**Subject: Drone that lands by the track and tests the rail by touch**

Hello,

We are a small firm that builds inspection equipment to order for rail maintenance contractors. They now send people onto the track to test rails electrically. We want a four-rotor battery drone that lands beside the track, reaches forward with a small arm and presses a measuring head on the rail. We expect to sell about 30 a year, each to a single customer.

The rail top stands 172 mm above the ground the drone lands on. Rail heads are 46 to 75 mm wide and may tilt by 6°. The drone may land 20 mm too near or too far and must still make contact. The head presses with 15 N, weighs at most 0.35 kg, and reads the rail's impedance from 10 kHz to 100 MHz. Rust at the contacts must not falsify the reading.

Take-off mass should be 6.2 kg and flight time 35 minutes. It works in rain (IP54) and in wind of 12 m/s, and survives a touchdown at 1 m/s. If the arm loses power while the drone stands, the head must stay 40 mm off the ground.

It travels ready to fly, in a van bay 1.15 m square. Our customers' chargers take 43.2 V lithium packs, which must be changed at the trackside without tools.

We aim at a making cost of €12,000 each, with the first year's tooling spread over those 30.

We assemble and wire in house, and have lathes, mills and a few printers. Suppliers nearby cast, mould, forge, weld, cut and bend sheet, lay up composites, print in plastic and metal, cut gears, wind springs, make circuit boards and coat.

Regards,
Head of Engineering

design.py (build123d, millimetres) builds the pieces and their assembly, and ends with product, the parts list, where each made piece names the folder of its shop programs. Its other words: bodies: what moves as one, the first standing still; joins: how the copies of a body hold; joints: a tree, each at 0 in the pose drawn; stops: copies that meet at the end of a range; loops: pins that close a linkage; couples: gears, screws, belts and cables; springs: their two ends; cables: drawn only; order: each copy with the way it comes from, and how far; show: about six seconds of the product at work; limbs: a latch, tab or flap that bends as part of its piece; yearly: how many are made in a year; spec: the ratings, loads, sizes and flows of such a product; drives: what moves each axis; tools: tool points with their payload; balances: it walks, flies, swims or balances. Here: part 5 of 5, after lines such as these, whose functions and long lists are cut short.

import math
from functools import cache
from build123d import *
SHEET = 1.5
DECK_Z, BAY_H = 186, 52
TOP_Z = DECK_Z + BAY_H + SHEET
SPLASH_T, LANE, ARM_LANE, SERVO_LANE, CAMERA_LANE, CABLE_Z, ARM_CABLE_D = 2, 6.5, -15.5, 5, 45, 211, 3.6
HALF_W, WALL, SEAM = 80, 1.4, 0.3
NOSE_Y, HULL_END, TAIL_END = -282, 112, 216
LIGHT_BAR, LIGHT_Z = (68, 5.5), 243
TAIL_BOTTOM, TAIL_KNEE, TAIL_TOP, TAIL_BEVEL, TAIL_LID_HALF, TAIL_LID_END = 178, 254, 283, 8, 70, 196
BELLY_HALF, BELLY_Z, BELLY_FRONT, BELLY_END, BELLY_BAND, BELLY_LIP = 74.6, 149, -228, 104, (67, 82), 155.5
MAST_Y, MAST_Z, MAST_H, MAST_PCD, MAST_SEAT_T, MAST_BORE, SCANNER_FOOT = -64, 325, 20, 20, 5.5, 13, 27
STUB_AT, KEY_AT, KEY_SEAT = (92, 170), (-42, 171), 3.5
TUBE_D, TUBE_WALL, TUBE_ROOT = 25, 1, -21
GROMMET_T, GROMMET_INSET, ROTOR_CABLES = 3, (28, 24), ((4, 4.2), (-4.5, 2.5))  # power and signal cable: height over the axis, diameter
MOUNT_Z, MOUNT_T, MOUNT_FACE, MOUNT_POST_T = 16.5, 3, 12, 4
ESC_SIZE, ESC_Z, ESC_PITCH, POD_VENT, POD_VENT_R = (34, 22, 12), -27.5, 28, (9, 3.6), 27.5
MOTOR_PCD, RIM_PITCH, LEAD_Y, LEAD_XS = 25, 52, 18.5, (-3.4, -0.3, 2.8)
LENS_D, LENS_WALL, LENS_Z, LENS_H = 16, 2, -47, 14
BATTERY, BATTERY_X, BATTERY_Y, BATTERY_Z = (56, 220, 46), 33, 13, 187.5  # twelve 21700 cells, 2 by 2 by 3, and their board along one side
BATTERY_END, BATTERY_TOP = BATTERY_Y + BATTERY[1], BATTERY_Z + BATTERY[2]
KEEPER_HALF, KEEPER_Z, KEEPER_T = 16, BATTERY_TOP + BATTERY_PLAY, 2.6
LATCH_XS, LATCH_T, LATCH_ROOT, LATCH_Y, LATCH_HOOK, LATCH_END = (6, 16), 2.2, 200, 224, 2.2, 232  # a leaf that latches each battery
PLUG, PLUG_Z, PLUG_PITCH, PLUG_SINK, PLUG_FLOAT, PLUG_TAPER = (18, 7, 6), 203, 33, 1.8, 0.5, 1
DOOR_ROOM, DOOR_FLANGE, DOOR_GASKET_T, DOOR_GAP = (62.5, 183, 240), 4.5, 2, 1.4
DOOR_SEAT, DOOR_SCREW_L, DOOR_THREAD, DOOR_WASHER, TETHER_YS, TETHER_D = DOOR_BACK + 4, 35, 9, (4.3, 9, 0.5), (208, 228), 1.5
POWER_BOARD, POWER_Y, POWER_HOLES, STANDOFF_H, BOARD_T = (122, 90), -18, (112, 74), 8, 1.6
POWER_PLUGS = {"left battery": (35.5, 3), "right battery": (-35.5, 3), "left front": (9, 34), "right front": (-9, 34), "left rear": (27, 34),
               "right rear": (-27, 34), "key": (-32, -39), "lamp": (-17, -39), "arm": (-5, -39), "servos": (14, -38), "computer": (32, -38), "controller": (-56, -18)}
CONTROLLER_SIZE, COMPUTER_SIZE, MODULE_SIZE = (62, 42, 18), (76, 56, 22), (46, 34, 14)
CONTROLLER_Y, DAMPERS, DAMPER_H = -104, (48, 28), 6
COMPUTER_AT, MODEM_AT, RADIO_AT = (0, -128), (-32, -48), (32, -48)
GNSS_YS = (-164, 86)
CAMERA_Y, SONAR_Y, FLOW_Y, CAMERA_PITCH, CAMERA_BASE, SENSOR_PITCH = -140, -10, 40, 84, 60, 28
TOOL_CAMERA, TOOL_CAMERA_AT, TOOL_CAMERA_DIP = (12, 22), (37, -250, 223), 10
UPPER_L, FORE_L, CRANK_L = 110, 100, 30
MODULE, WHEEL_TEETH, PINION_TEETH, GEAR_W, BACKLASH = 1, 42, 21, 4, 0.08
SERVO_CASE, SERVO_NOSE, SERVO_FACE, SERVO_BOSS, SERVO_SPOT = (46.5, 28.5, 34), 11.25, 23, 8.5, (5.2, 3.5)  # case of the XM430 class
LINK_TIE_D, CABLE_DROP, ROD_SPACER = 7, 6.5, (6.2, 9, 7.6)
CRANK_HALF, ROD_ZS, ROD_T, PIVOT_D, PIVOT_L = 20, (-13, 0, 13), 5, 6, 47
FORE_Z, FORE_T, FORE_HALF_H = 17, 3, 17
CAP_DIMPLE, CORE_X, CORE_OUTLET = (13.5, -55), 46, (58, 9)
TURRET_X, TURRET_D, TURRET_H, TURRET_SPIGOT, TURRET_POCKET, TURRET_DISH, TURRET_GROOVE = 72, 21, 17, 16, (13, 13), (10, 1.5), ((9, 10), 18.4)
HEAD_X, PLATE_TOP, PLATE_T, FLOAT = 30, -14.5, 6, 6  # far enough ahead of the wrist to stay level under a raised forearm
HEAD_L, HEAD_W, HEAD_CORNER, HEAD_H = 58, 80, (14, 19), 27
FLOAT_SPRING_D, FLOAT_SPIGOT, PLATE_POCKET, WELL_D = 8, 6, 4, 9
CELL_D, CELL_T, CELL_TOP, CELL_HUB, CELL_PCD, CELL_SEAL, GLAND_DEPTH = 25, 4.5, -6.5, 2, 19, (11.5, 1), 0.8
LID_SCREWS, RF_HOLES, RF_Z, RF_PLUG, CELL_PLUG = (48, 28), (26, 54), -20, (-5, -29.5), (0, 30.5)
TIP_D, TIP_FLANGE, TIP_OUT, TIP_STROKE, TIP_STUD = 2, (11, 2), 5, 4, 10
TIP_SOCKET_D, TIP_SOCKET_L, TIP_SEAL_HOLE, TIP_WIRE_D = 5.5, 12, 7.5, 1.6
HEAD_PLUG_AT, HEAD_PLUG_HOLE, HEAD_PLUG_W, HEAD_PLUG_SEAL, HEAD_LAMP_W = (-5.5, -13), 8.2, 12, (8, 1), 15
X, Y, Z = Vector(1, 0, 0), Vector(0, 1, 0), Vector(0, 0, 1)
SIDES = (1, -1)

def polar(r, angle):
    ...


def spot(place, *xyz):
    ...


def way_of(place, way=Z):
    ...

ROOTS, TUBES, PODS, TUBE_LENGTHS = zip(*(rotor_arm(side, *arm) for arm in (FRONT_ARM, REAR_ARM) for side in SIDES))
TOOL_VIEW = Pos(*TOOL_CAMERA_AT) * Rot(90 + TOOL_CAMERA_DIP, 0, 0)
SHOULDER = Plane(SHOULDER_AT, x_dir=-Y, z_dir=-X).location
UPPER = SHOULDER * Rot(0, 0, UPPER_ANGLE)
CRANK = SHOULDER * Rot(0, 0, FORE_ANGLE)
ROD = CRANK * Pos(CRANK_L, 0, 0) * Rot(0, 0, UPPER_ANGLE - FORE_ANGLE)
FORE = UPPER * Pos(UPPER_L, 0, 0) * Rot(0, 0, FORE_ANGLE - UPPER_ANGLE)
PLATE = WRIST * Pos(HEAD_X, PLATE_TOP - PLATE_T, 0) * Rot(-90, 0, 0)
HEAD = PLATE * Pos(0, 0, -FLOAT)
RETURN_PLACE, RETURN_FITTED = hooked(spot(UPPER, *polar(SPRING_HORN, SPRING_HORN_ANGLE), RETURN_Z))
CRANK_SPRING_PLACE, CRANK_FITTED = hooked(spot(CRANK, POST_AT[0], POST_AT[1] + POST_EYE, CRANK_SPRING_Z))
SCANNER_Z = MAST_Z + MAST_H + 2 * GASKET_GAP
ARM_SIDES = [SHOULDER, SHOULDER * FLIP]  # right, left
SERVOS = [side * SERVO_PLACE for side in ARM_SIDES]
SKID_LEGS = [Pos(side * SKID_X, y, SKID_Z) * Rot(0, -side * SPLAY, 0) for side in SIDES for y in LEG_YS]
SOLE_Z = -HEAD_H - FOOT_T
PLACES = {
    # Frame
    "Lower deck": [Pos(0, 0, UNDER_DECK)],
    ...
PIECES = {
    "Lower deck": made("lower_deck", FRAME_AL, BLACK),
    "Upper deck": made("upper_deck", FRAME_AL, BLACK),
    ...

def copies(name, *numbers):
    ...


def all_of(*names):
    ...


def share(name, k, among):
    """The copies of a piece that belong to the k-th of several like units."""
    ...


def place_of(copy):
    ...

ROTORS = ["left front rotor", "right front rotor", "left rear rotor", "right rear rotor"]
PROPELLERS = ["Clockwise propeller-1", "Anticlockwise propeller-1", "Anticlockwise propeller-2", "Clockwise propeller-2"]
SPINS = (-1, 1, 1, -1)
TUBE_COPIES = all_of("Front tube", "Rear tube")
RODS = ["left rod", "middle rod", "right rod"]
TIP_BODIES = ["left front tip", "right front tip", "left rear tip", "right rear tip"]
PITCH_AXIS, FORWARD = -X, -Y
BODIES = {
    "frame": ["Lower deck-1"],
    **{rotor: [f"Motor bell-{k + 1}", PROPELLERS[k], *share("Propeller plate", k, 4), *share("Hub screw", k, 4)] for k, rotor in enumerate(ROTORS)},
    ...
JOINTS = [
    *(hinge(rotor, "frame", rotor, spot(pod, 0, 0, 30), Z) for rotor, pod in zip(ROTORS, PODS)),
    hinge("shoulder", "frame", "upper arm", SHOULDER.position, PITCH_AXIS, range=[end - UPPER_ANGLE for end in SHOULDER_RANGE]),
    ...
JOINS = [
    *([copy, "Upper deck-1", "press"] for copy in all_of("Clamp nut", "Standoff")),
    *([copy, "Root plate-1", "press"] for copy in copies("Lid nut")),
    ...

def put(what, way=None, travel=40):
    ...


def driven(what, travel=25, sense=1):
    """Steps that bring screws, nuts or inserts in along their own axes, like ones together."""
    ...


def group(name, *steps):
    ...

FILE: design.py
def pod_steps(k):
    mine, inward, along = lambda name: share(name, k, 4), way_of(PODS[k], X), way_of(TUBES[k], -X)
    return [
        group(f"cage {k + 1}", put(mine("Lamp cage")), *(put(mine(name), Z) for name in ("Pod lens", "Pod lamp", "Speed controller")), *driven(mine("Controller screw"))),
        group(f"tube {k + 1}", put(TUBE_COPIES[k]), put(mine("Tube grommet")[0], along), put(mine("Tube grommet")[1], -along)),
        group(f"rotor arm {k + 1}", put(mine("Motor mount")), put(mine("Pod socket"), inward), *driven(mine("Socket screw")), put(f"@tube {k + 1}", along, 50),
              *driven(mine("Tube pin"), 50), *driven(mine("Pinch screw"), 14), put(mine("Pod shell"), Z, 60), *driven(mine("Rim screw")),
              put(mine("Motor stator") + mine("Motor bell"), Z), *driven(mine("Motor screw"), 50),
              put(f"@cage {k + 1}", -Z), *driven(mine("Cage screw")), put(mine("Root collar"), along, 130)),
        put(f"@rotor arm {k + 1}", way_of(TUBES[k], X), 160),
    ]


def cheek_steps(k, plate):
    mine, out = lambda name: share(name, k, 2), way_of(ARM_SIDES[k])
    return [
        group(f"servo {k + 1}", put(mine("Servo") + mine("Servo horn")), put(mine("Horn adapter"), out), *driven(mine("Horn screw"))),
        group(f"cheek {k + 1}", put(plate), put(mine("Shoulder bearing outer") + mine("Shoulder bearing inner"), out), put(mine("Base dowel"), Y),
              put(mine("Hub bearing outer") + mine("Hub bearing inner"), out), put(mine("Cover dowel"), out), put(mine("Pinion"), out),
              put(f"@servo {k + 1}", -out, 50), *driven(mine("Pinion screw")), *driven(mine("Servo screw"))),  # the pinion centres the servo
        put(f"@cheek {k + 1}", out, 60),
    ]


def cover_steps(k):
    mine, out = lambda name: share(name, k, 2), way_of(ARM_SIDES[k])
    return [group(f"cover {k + 1}", put(mine("Gear cover")), put(mine("Stub bearing outer") + mine("Stub bearing inner"), -out)), put(f"@cover {k + 1}", out)]


def web_steps(k):
    return [group(f"web {k + 1}", put(f"Side web-{k + 1}"), put(share("Spacer", k, 2), X * SIDES[k]), *driven(share("Web screw", k, 2))), put(f"@web {k + 1}", Z, 70)]


def skid_steps(k):
    down = way_of(SKID_LEGS[2 * k], -Z)
    tees, legs = share("Tee", k, 2), share("Leg", k, 2)
    return [
        group(f"skid {k + 1}", put(f"Skid-{k + 1}"), put(tees[0], -Y, 90), put(tees[1], Y, 90), *driven(share("Skid cap", k, 2), 30), put(legs, -down),
              put(share("Leg ring", k, 2), -down, 190), *driven(share("Tee screw", k, 2)), *driven(share("Tee nut", k, 2))),
        put(f"@skid {k + 1}", down),
    ]


RIGHT, AHEAD = way_of(SHOULDER), way_of(FORE, X)
HEAD_STEPS = [
    group("foot", put("Contact foot-1"), put(copies("Tip socket"), Z), *(put([f"Tip barrel-{k}", f"Contact tip-{k}"], -Z) for k in range(1, 5))),
    group("plate", put("Head plate-1"), put(copies("Guide bush"), -Z), put("Roll bush-1", FORWARD)),
    group("float", put("Head lid-1"), put("Cell seal-1", -Z), put("Load cell-1", -Z), *driven(copies("Cell screw")), put("Float spring-1", Z), put("@plate", Z),
          *driven(copies("Guide screw"), 35)),
    group("head", put("Head case-1"), put(copies("Wire seal"), -Z), put("@foot", -Z), *driven(copies("Foot screw")), *driven(copies("Socket seal")),
          *driven(all_of("Head socket", "Breather")), *driven(copies("Socket nut"), 7), put("RF board-1", Z), *driven(copies("RF board screw")),
          *driven(copies("Head lens")), put("Head gasket-1", Z), put("@float", Z), *driven(copies("Head lid screw"))),
]
FOREARM_STEPS = [
    group("knuckle", put("Elbow knuckle-1"), *(put([f"Elbow bearing outer-{k}", f"Elbow bearing inner-{k}"], RIGHT * side) for k, side in enumerate(SIDES, 1))),
    group("turret", put("Sensor turret-1"), put("Inclinometer-1", way_of(FORE, -Y))),
    group("forearm", put("Forearm core-1"), *driven(copies("Core insert")), put("@turret", way_of(FORE, Y)), put(all_of("Wrist servo", "Wrist horn"), AHEAD),
          *driven(copies("Wrist servo screw")), put("Wrist clevis-1", FORWARD), *driven(copies("Clevis screw")), put("Forearm side-2", -RIGHT), put("@knuckle", RIGHT, 50),
          put("Forearm side-1", RIGHT), *driven(all_of("Wrist bush", "Forearm screw")), put("@head", -Z, 60), *driven(copies("Roll screw"))),
]
ARM_STEPS = [
    *(group(rod, put(f"Push rod-{k + 1}"), put(share("Rod bush", k, 3), RIGHT)) for k, rod in enumerate(RODS)),
    group("arm", put("Crank-1"), put("Crank bush-1", RIGHT), *(put(f"@{rod}", FORWARD) for rod in RODS), put("Rod pin-1", RIGHT, 50),
          put("@forearm", -Z, 50), put(copies("Rod spacer"), Z), put(copies("Pivot shaft"), RIGHT, 55), *driven(all_of("Elbow cap", "Elbow shim")), *driven(copies("Cap screw")),
          put("Left link-1", -RIGHT), put("Link bush-1", -RIGHT), put("Link tie-1", RIGHT, 50), put("Right link-1", RIGHT), *driven(copies("Elbow washer")), *driven(copies("Link screw")),
          *cheek_steps(0, "Right cheek-1"), put(all_of("Stop bar", "Spring bar"), -RIGHT, 70), *cheek_steps(1, "Left cheek-1"), *driven(copies("Bar screw")),
          *driven(copies("Gear shaft"), 45), *driven(all_of("Link pin", "Crank pin"), 45), *cover_steps(0), *cover_steps(1), *driven(all_of("Cover screw", "Grease screw")),
          put("Shoulder hood-1", way_of(CRANK, (0.8, 0.6, 0))), *driven(all_of("Hood screw", "Spring post")), put(all_of("Return spring", "Crank spring"), way_of(SHOULDER, Y)),
          put("Bulkhead-1", Y), *driven(copies("Base screw")), put("Splash wall-1", Y), {"put": ["Cable tie-1"], "in_place": "tied"}),
]
ORDER = [
    put("Lower deck-1"), put(all_of("Belly nut", "Leg post"), Z),
    group("battery tray", put("Battery tray-1"), *driven(copies("Tray insert")), put("Door nut-1", X), put(copies("Battery socket"), -Y), *driven(copies("Plug screw"))),
    put("@battery tray", Z, 70), *driven(copies("Tray screw")), *web_steps(0), *web_steps(1), *driven(copies("Lower deck screw")[:-2]),
    put(all_of("Computer", "Modem", "Radio"), Z), *driven(copies("Module screw")),
    *HEAD_STEPS, *FOREARM_STEPS, *ARM_STEPS, put("@arm", FORWARD, 80), *driven(copies("Lower deck screw")[-2:]),
    group("upper deck", put("Upper deck-1"), put(all_of("Clamp nut", "Standoff"), -Z), put(copies("Pillar"), Z), *driven(copies("Pillar screw"))),
    put("@upper deck", Z), *driven(copies("Upper deck screw")), put("Power board-1", Z), *driven(copies("Power board screw")),
    put([*copies("Damper"), "Satellite antenna-1"], Z), put("Flight controller-1", Z), put(copies("Root clamp")[::2], Z),
    *(step for k in range(1, 5) for step in (group(f"inner clamp {k}", put(f"Root clamp-{2 * k}"), *driven([f"Key pin-{k}"], sense=-1)), put(f"@inner clamp {k}", Z))),
    group("root plate", put("Root plate-1"), *driven(copies("Lid nut")), put("Satellite antenna-2", Z)),
    put("@root plate", Z), *driven(copies("Clamp screw"), 45),  # run in to set the clamps in line, and tightened when the tubes are home
    group("belly", put("Belly tray-1"), put(all_of("Stereo camera", "Sonar", "Flow sensor"), Z), *driven(copies("Sensor screw")),
          *driven(all_of("Stub antenna", "Arming switch")), *driven(all_of("Antenna nut", "Switch nut"), 16)),
    put("@belly", -Z, 50), *driven(copies("Belly screw"), 45), put("Left root panel-1", X), put("Right root panel-1", -X),
    put("Left shell-1", X), put("Right shell-1", -X), *driven(copies("Side screw")),
    group("nose", put("Nose-1"), put("Light bar-1", FORWARD), put("Light strip-1", Y), *driven(copies("Tool camera"), 40), put("Brow seal-1", Z)),
    put("@nose", FORWARD, 380), *driven(copies("Nose screw")),
    group("tail", put("Tail cowl-1"), put("Vent mesh-1", -Y, 110), put("Tail seal-1", Z, 50), put("Lid seal-1", Z)), put("@tail", Y, 120), *driven(copies("Tail screw")),
    *(step for k in range(4) for step in pod_steps(k)),
    put(share("Leg bracket", 0, 2), X), put(share("Leg bracket", 1, 2), -X), *driven(copies("Bracket screw")), *skid_steps(0), *skid_steps(1), *driven(copies("Leg bolt"), 30),
    group("roof", put("Upper shell-1"), put("Hatch seal-1", Z)), put("@roof", Z, 120), *driven(all_of("Roof screw", "Brow screw")),
    put("Tail lid-1", Z), put(copies("Sealing washer")[3:], Z), *driven(copies("Tail lid screw")),
    group("hatch", put("Hatch-1"), *(put(copy, Z) for copy in ("Mast gasket-1", "Scanner mast-1", "Mast gasket-2", "Laser scanner-1")), *driven(copies("Mast screw"), 35)),
    put("@hatch", Z, 60), put(copies("Sealing washer", 1, 3), Z), put("Hatch fitting-1", Z), put("Sealing washer-2", Z), *driven(all_of("Fitting screw", "Hatch screw"), 30),
    group("door", put("Battery door-1"), put(all_of("Door pad", "Door gasket"), -Y), put("Door insert-1", Y)),
    put(copies("Battery"), Y, 240), put("@door", Y), put("Door washer-1", Y), *driven(copies("Door screw"), 45),
    put(copies("Propeller plate", 1, 3, 5, 7), Z), put(PROPELLERS, Z), put(copies("Propeller plate", 2, 4, 6, 8), Z), *driven(copies("Hub screw")),
]


# ---------------------------------------------------------------- cables

# Rails, all from the power board, whose twelve plugs face up under the hatch:
#   43.2 V, 18 A in hover and 57 A peak, from the two fused batteries (12 AWG pairs, XT60), each through an ideal diode, then through a shunt to the
#     four speed controllers (thin-walled 16 AWG pairs, XT30; 18 A peak in front, 10 A behind). Each controller feeds its motor by three phase wires and its lamp by a pair.
#   12 V, 5 A, fused: shoulder and elbow servo (2.3 A each at stall) on one bus cable.
#   12 V, 2 A, fused: through the arm cable the wrist servo (0.8 A), the inclinometer and the head's board (0.2 A); the nose lamp (0.13 A) on a fuse of its own.
#   5 V, 3 A, with input and output fuses of its own (1.9 A): flight controller, and through it the command radio, both satellite antennas, scanner, sonar,
#     flow sensor, and the CAN cables of controllers and batteries. The pilot's link needs nothing of the computer.
#   5 V, 5 A, with input and output fuses of its own (3.4 A): computer, and through it modem and both cameras. Modem and radio each have a coaxial cable to a stub antenna.
# The transistors in the rotors' return have a gate supply of their own, straight from the batteries; no fault of arm, lamp or computer reaches it.
# Both poles of the arming key pass that supply. The key first precharges the controllers, and enables both 12 V converters: pulled, it cuts all seven drives in 0.2 s.
# Each lead to a unit on a cover (belly tray, lamp cage, hatch, nose) lies in a service loop, so that it is plugged with the cover held off.
# In the head, the board has its own isolated 5 V supply, and the load cell's cable is plugged in from above.
# Each tip's socket has a soldered wire of its own: the front pair feeds the rail with current, and the rear pair senses its voltage.
# There are no brakes or fans.
# Apart from battery, phase and tip wires, each line is a sheathed cable with its supply, return and signal cores and a keyed plug


def bends(body, corners, r):
    """Points of a cable that runs straight from corner to corner, and rounds each."""
    corners = [Vector(c) for c in corners]
    ways = [(b - a).normalized() for a, b in zip(corners, corners[1:])]
    points = [[body, corners[0], ways[0]]]
    for corner, before, after in zip(corners[1:], ways, ways[1:]):
        back = r * math.tan(math.radians(before.get_angle(after)) / 2)
        points += [[body, corner - before * back, before], [body, corner + after * back, after]]
    return [*points, [body, corners[-1], ways[-1]]]


def lead(d, corners, body="frame", colour="black", then=()):
    return {"d": d, "finish": f"{colour} rubber", "through": [*bends(body, corners, 3.15 * d), *then]}


def plug(name, z):
    x, y = POWER_PLUGS[name]
    return x, POWER_Y + y, z


def above(name, z):
    return [plug(name, BOARD_Z + BOARD_T), plug(name, z)]


def over_edge(name, x, y, z):
    """From a plug up, over the board's front edge, and down through the upper deck."""
    return [*above(name, LOOP_Z), (x, y, LOOP_Z), (x, y, z)]


def to_controller(x, z):
    """Up through the upper deck into the flight controller's rear face."""
    return [(x, CONTROLLER_REAR + 10, z), (x, CONTROLLER_REAR + 10, CONTROLLER_TOP - 8), (x, CONTROLLER_REAR, CONTROLLER_TOP - 8)]


def passing(body, frame, at, way):
    return [body, spot(frame, *at), way_of(frame, Vector(way).normalized())]


def rotor_leads(k):
    side, front, tube, esc = SIDES[k % 2], k < 2, TUBES[k], ESC_Z + ESC_SIZE[2]
    (power_up, power_d), (signal_up, signal_d) = ROTOR_CABLES
    name, mouth = ROTORS[k].removesuffix(" rotor"), -31 if front else -34
    at = lambda *points: [(side * x, y, z) for x, y, z in points]
    in_tube = lambda up: [spot(tube, x, 0, up) for x in (mouth, TUBE_ROOT + TUBE_LENGTHS[k])]
    in_pod = lambda *points: [spot(PODS[k], *p) for p in points]
    power = [*above(name, 263), *at((3, 60, 260), (3, 122, 259))] if front else [*above(name, 267), *at((10, 70, 267), (10, 120, 267))]
    signal = at((14, -92, CONTROLLER_TOP), (14, -92, 284), (17, 20, 284), (9, 60, 251), (3, 122, 250)) if front else \
        at((24, -92, CONTROLLER_TOP), (24, -92, 284), (21, 22, 284), (10, 62, 244), (10, 130, 244))
    return [
        lead(power_d, [*power, *in_tube(power_up), *in_pod((-22, 0, 1), (-22, -26.8, -2), (6, -26.8, -19), (6, -ESC_SIZE[1] / 2, -19))], colour="red"),
        lead(signal_d, [*signal, *in_tube(signal_up), *in_pod((-20, 4, -5), (-20, 24, -6), (-2, 24, -7), (-2, 6, -7), (-2, 6, esc))], colour="grey"),
        *(lead(3, in_pod((x, LEAD_Y, MOUNT_Z + MOUNT_T), (x, LEAD_Y, z), (-26, LEAD_Y, z), (-26, -14, z), (-x, -8, z), (-x, -8, esc)), colour=colour)
          for x, z, colour in zip(LEAD_XS, (10, 6.9, 3.8), ("red", "yellow", "black"))),
        lead(2, in_pod((0, 0, ESC_Z), (0, 0, LENS_Z + LENS_H + 1.6))),
    ]


def battery_lead(side, name, pole, colour):
    """It runs forward under the board and comes back over it, so that its plug is pushed home in plain view.
    Each battery has plus on its right and each plug has it inboard, so the right red lead crosses over the black one."""
    x, y, top = plug(name, BOARD_Z + BOARD_T)
    socket, lane, plugged = (middle + 3.6 * pole * way for middle, way in ((side * BATTERY_X, 1), (side * 40.5, 1), (x, side)))
    over = 297 if side == pole == -1 else 292
    return lead(4.2, [(socket, BATTERY_Y - 14, PLUG_Z), (socket, -12, PLUG_Z), (lane, -70, 212), (lane, -70, over), (plugged, y, over), (plugged, y, top)], colour=colour)


BOARD_Z, LOOP_Z = TOP_Z - SHEET + STANDOFF_H, 276
CONTROLLER_TOP, CONTROLLER_REAR = TOP_Z + DAMPER_H + CONTROLLER_SIZE[2], CONTROLLER_Y + CONTROLLER_SIZE[1] / 2
COMPUTER_REAR, MODULE_FRONT, MODULE_REAR = COMPUTER_AT[1] + COMPUTER_SIZE[1] / 2, MODEM_AT[1] - MODULE_SIZE[1] / 2, MODEM_AT[1] + MODULE_SIZE[1] / 2
SERVO_REAR, BELLY_FLOOR = spot(SERVOS[0], SERVO_CASE[0] - SERVO_NOSE, 0, 0).Y, BELLY_Z + WALL

CABLES = [
    *(battery_lead(side, name, pole, colour) for side, name in zip(SIDES, ("left battery", "right battery")) for pole, colour in ((-1, "red"), (1, "black"))),
    *(lead(2, [(side * (BATTERY_X - 9), BATTERY_Y - 14, PLUG_Z), (side * (BATTERY_X - 9), -8, PLUG_Z), *to_controller(x, 212)], colour="grey") for side, x in zip(SIDES, (8, -20))),
    *(cable for k in range(4) for cable in rotor_leads(k)),
    lead(2.5, [*over_edge("key", -28, -74, KEY_AT[1]), (-28, -120, KEY_AT[1]), (-46, -120, KEY_AT[1]), (-46, *KEY_AT), (16 - BELLY_HALF, *KEY_AT)]),
    lead(2, [*above("lamp", 270), (-36, -80, 270), (-42, -235, 262), (-26, -235, 262), (-26, -178, 256), (-8, -178, 253), (-8, -255, LIGHT_Z), (-8, NOSE_Y + 6, LIGHT_Z)]),
    lead(3, [*over_edge("servos", 14, -76, 222), (SERVO_LANE, -140, 222), (SERVO_LANE, -168, CABLE_Z), (SERVO_LANE, SERVO_REAR, CABLE_Z)]),
    lead(3, [(-4, SERVO_REAR, 198), (-4, SERVO_REAR + 10.5, 198), (-4, SERVO_REAR + 10.5, 175), (-4, SERVO_REAR, 175)]),
    lead(3, [*over_edge("computer", 31, -76, 203), (31, COMPUTER_REAR, 203)], colour="red"),
    lead(3, [*above("controller", 280), (-54, -92, 280), (-27, -114, 280), (-27, -114, CONTROLLER_TOP)], colour="red"),
    lead(3, [(21, COMPUTER_REAR, 203), *to_controller(21, 203)], colour="blue"),
    lead(3, [(-18, MODULE_FRONT, 193), (-18, COMPUTER_REAR, 193)], colour="blue"),
    lead(2, [(26, MODULE_FRONT, 193), *to_controller(26, 193)], colour="grey"),
    lead(2.5, [TOOL_CAMERA_AT, spot(TOOL_VIEW, 0, 0, -8), (44, -199, 228), (48, -199, 190), (52, -228, 190), (52, -228, CABLE_Z), (CAMERA_LANE, -208, CABLE_Z),
               (CAMERA_LANE, -176, CABLE_Z), (30, -146, 222), (30, -146, DECK_Z + COMPUTER_SIZE[2])], colour="blue"),
    lead(3, [(-12, CAMERA_Y + 11, 160), (-12, -36, 160), (10, -36, 160), (10, -84, 160), (10, -84, 193), (10, COMPUTER_REAR, 193)], colour="blue"),
    *(lead(2, [(side * x, y, z) for x, y, z in ((46, MODULE_REAR, 193), (46, -19, 193), (46, -19, 176), (56, 62, 176), (56, 62, 160), (42, 14, 160), (42, 14, 176), (44, *STUB_AT),
                                                (BELLY_HALF - 8, *STUB_AT))]) for side in SIDES),
    lead(2, [(12, SONAR_Y, BELLY_FLOOR + 14), (12, SONAR_Y, 172), (28, 50, 172), (32, 50, 158), (28, -28, 166), (2, -28, 172), (2, -28, 208), *to_controller(2, 208)], colour="grey"),
    lead(2, [(-10, FLOW_Y, BELLY_FLOOR + 10), (-10, FLOW_Y, 170), (-10, 84, 170), (-26, 84, 170), (-26, -28, 170), (-2, -28, 176), (-2, -28, 205), *to_controller(-15, 205)], colour="grey"),
    lead(2.5, [(10, GNSS_YS[0] + 15, TOP_Z + 4), (10, -144, TOP_Z + 4), (10, -132, 254), (10, CONTROLLER_Y - CONTROLLER_SIZE[1] / 2, 254)], colour="grey"),
    lead(2.5, [(8, GNSS_YS[1] - 16, 279), (8, 58, 279), (8, 20, 288), (8, -110, 288), (8, -110, CONTROLLER_TOP)], colour="grey"),
    lead(3, [(0, MAST_Y, SCANNER_Z - 16), (0, MAST_Y, 300), (0, 10, 300), (-22, 10, 300), (-18, -106, 296), (-18, -106, CONTROLLER_TOP)], colour="grey"),
    # The arm cable hangs in a bight under the right servo, and stands in a bow between the rods: each is longer than its joint's whole range asks
    lead(ARM_CABLE_D, [*over_edge("arm", -9, -79.5, 215), (ARM_LANE, -130, 215), (ARM_LANE, -165, CABLE_Z), (ARM_LANE, -197, CABLE_Z), (ARM_LANE, -197, 163), (ARM_LANE, -230, 163)], then=[
        passing("frame", SHOULDER, (-14, -17, -ARM_LANE), (1, 0.1, 0)), *(passing("upper arm", UPPER, (x, -CABLE_DROP, LANE), (1, 0, 0)) for x in (32, 44)),
        passing("upper arm", UPPER, (75, 34, LANE), (0.7, 1, 0)), passing("forearm", FORE, (CRANK_L + 6, 8, LANE), (1, -0.3, 0)),
        passing("forearm", FORE, (FORE_L - 24.5, 2, LANE), (1, 0, 0))]),
    lead(1.5, [spot(FORE, *p) for p in ((TURRET_X - 2, FORE_HALF_H + 3, -3), (TURRET_X - 2, 4, -3), (FORE_L - 24.5, 4, -3))], "forearm"),
    lead(3, [spot(FORE, *p) for p in ((FORE_L - 24.5, -3, 2), (CORE_OUTLET[0], -3, CORE_OUTLET[1]), (CORE_OUTLET[0], -FORE_HALF_H - 1, CORE_OUTLET[1]))], "forearm",
         then=[passing("forearm", FORE, (CORE_OUTLET[0] - 12, -42, 30), (-0.1, -0.3, 1)),  # a loop of 114, where the wrist's range asks 92
               passing("head", HEAD, (HEAD_PLUG_AT[0] - HEAD_PLUG_W / 2, -HEAD_W / 2 - 4.5, HEAD_PLUG_AT[1]), X)]),
    lead(1.3, [spot(HEAD, *p) for p in ((RF_PLUG[0], 6.2 - HEAD_W / 2, HEAD_PLUG_AT[1]), (*RF_PLUG, HEAD_PLUG_AT[1]), (*RF_PLUG, RF_Z + BOARD_T))], "head"),
    lead(1.3, [spot(HEAD, *p) for p in ((*polar(CELL_D / 2, 60), CELL_TOP - 2), (*polar(22, 60), CELL_TOP - 2), (11, CELL_PLUG[1], CELL_TOP - 2), (*CELL_PLUG, CELL_TOP - 2),
                                        (*CELL_PLUG, RF_Z + BOARD_T))], "head", "grey"),
    *(lead(TIP_WIRE_D, [spot(tip, 0, 0, TIP_SOCKET_L), spot(tip, 0, 0, RF_Z - SOLE_Z)], "head", "white") for tip in PLACES["Tip socket"]),
    # The door's tether, a cord that is knotted inside the tail and inside the door
    lead(TETHER_D, [(0, TETHER_YS[0], TAIL_BOTTOM + WALL), (0, TETHER_YS[0], 160), (0, TETHER_YS[1], 160), (0, TETHER_YS[1], DOOR_ROOM[1])]),
]

TIP_AT = spot(HEAD, 0, 0, SOLE_Z - TIP_FLANGE[1] - TIP_OUT)
# The mass lies 36 ahead of the rotors' centre, so the front pair hovers at 20 N and the rear pair at 15. The controllers stop at 5400 rpm and 42 N,
# a little over twice the front pair's share; the winding reaches that on 25 V, which sagging batteries at 3 V a cell still give.
PEAK_THRUSTS = (42, 42, 30, 30)
TIPS_IN = lambda stroke: dict.fromkeys(TIP_BODIES, stroke)
ROTOR_TURNS = lambda degrees: {rotor: spin * degrees for rotor, spin in zip(ROTORS, SPINS)}

product = {
    "name": "Rail inspection quadcopter with contact arm",
    "yearly": 30,
    "pieces": PIECES,
    "bodies": BODIES,
    "joins": JOINS,
    "joints": JOINTS,
    "loops": [{"between": [rod, "forearm"], "at": spot(ROD, UPPER_L, 0, z), "axis": PITCH_AXIS} for rod, z in zip(RODS, ROD_ZS)],
    "couples": [{"follows": "shoulder pinion", "drive": "shoulder", "ratio": -WHEEL_TEETH / PINION_TEETH, "between": ["Pinion-1", "Gear shaft-1"]},
                {"follows": "elbow pinion", "drive": "crank", "ratio": -WHEEL_TEETH / PINION_TEETH, "between": ["Pinion-2", "Gear shaft-2"]}],
    "stops": [*({"joint": "head roll", "at": at, "between": ["Head plate-1", "Wrist clevis-1"]} for at in (-8, 8)),
              {"joint": "head float", "at": 0, "between": ["Head plate-1", "Guide screw-1"]},
              {"joint": "head float", "at": FLOAT, "between": ["Head lid-1", "Head plate-1"]},
              *({"joint": tip, "at": at, "between": [f"Contact tip-{k}", f"Tip barrel-{k}"]} for k, tip in enumerate(TIP_BODIES, 1) for at in (0, TIP_STROKE))],
    "limbs": [{"name": name, "of": "Battery tray-1", "at": (side * sum(LATCH_XS) / 2, LATCH_ROOT, KEEPER_Z + LATCH_T / 2), "axis": X, "range": [0, 6],
               "box": [(min(side * x for x in LATCH_XS) - 0.5, LATCH_ROOT, BATTERY_TOP - 3), (max(side * x for x in LATCH_XS) + 0.5, LATCH_END + 1, TOP_Z)]}
              for side, name in zip(SIDES, ("left latch", "right latch"))],
    "springs": [{"copy": "Float spring-1", "from": ["head", place_of("Float spring-1").position], "to": ["head plate", spot(PLATE, 0, 0, PLATE_POCKET)]},
                {"copy": "Return spring-1", "from": ["frame", RETURN_PLACE.position], "to": ["upper arm", spot(RETURN_PLACE, 0, 0, RETURN_FITTED)]},
                {"copy": "Crank spring-1", "from": ["frame", CRANK_SPRING_PLACE.position], "to": ["crank", spot(CRANK_SPRING_PLACE, 0, 0, CRANK_FITTED)]}],
    "drives": [
        *({"joint": rotor, "by": [f"Motor stator-{k}", f"Motor bell-{k}"], "rated": 0.5, "peak": 1.05, "speed": 5400 * 6} for k, rotor in enumerate(ROTORS, 1)),
        {"joint": "shoulder", "by": ["Servo-1", "Servo horn-1"], "rated": 4, "peak": 8, "speed": 45},
        {"joint": "elbow", "by": ["Servo-2", "Servo horn-2"], "rated": 2, "peak": 4, "speed": 45, "with": "shoulder"},
        {"joint": "wrist", "by": ["Wrist servo-1", "Wrist horn-1"], "rated": 0.5, "peak": 0.9, "speed": 60},
    ],
    "tools": [{"on": "Contact foot-1", "at": TIP_AT, "payload_kg": 0.35}],
    "balances": True,
    "cables": CABLES,
    "order": ORDER,
    "show": [
        {"move": ROTOR_TURNS(1080), "seconds": 1.2},
        {"move": {"shoulder": 50, "elbow": -15, "wrist": -35}, "seconds": 1.3},
        {"move": {"shoulder": 36, "elbow": -5.5, "wrist": -30.5, "head float": 4.5, **TIPS_IN(2)}, "seconds": 0.9},
        {"light": True, "seconds": 0.6},
        {"move": {"shoulder": -30, "elbow": 55, "wrist": -25, "head float": 0, **TIPS_IN(0)}, "seconds": 1.3},
        {"move": {**ROTOR_TURNS(2520), "shoulder": 0, "elbow": 0, "wrist": 0}, "seconds": 1.4},
    ],
    "spec": {"grams": 6200, "volts": 43.2, "watts": 771, "ip": 54, "run_hours": 0.58,
             "loads": [{"on": "Contact foot-1", "newtons": 15, "way": Z, "at": TIP_AT}, *({"on": copy, "newtons": thrust, "way": Z} for copy, thrust in zip(copies("Motor mount"), PEAK_THRUSTS))]},
}
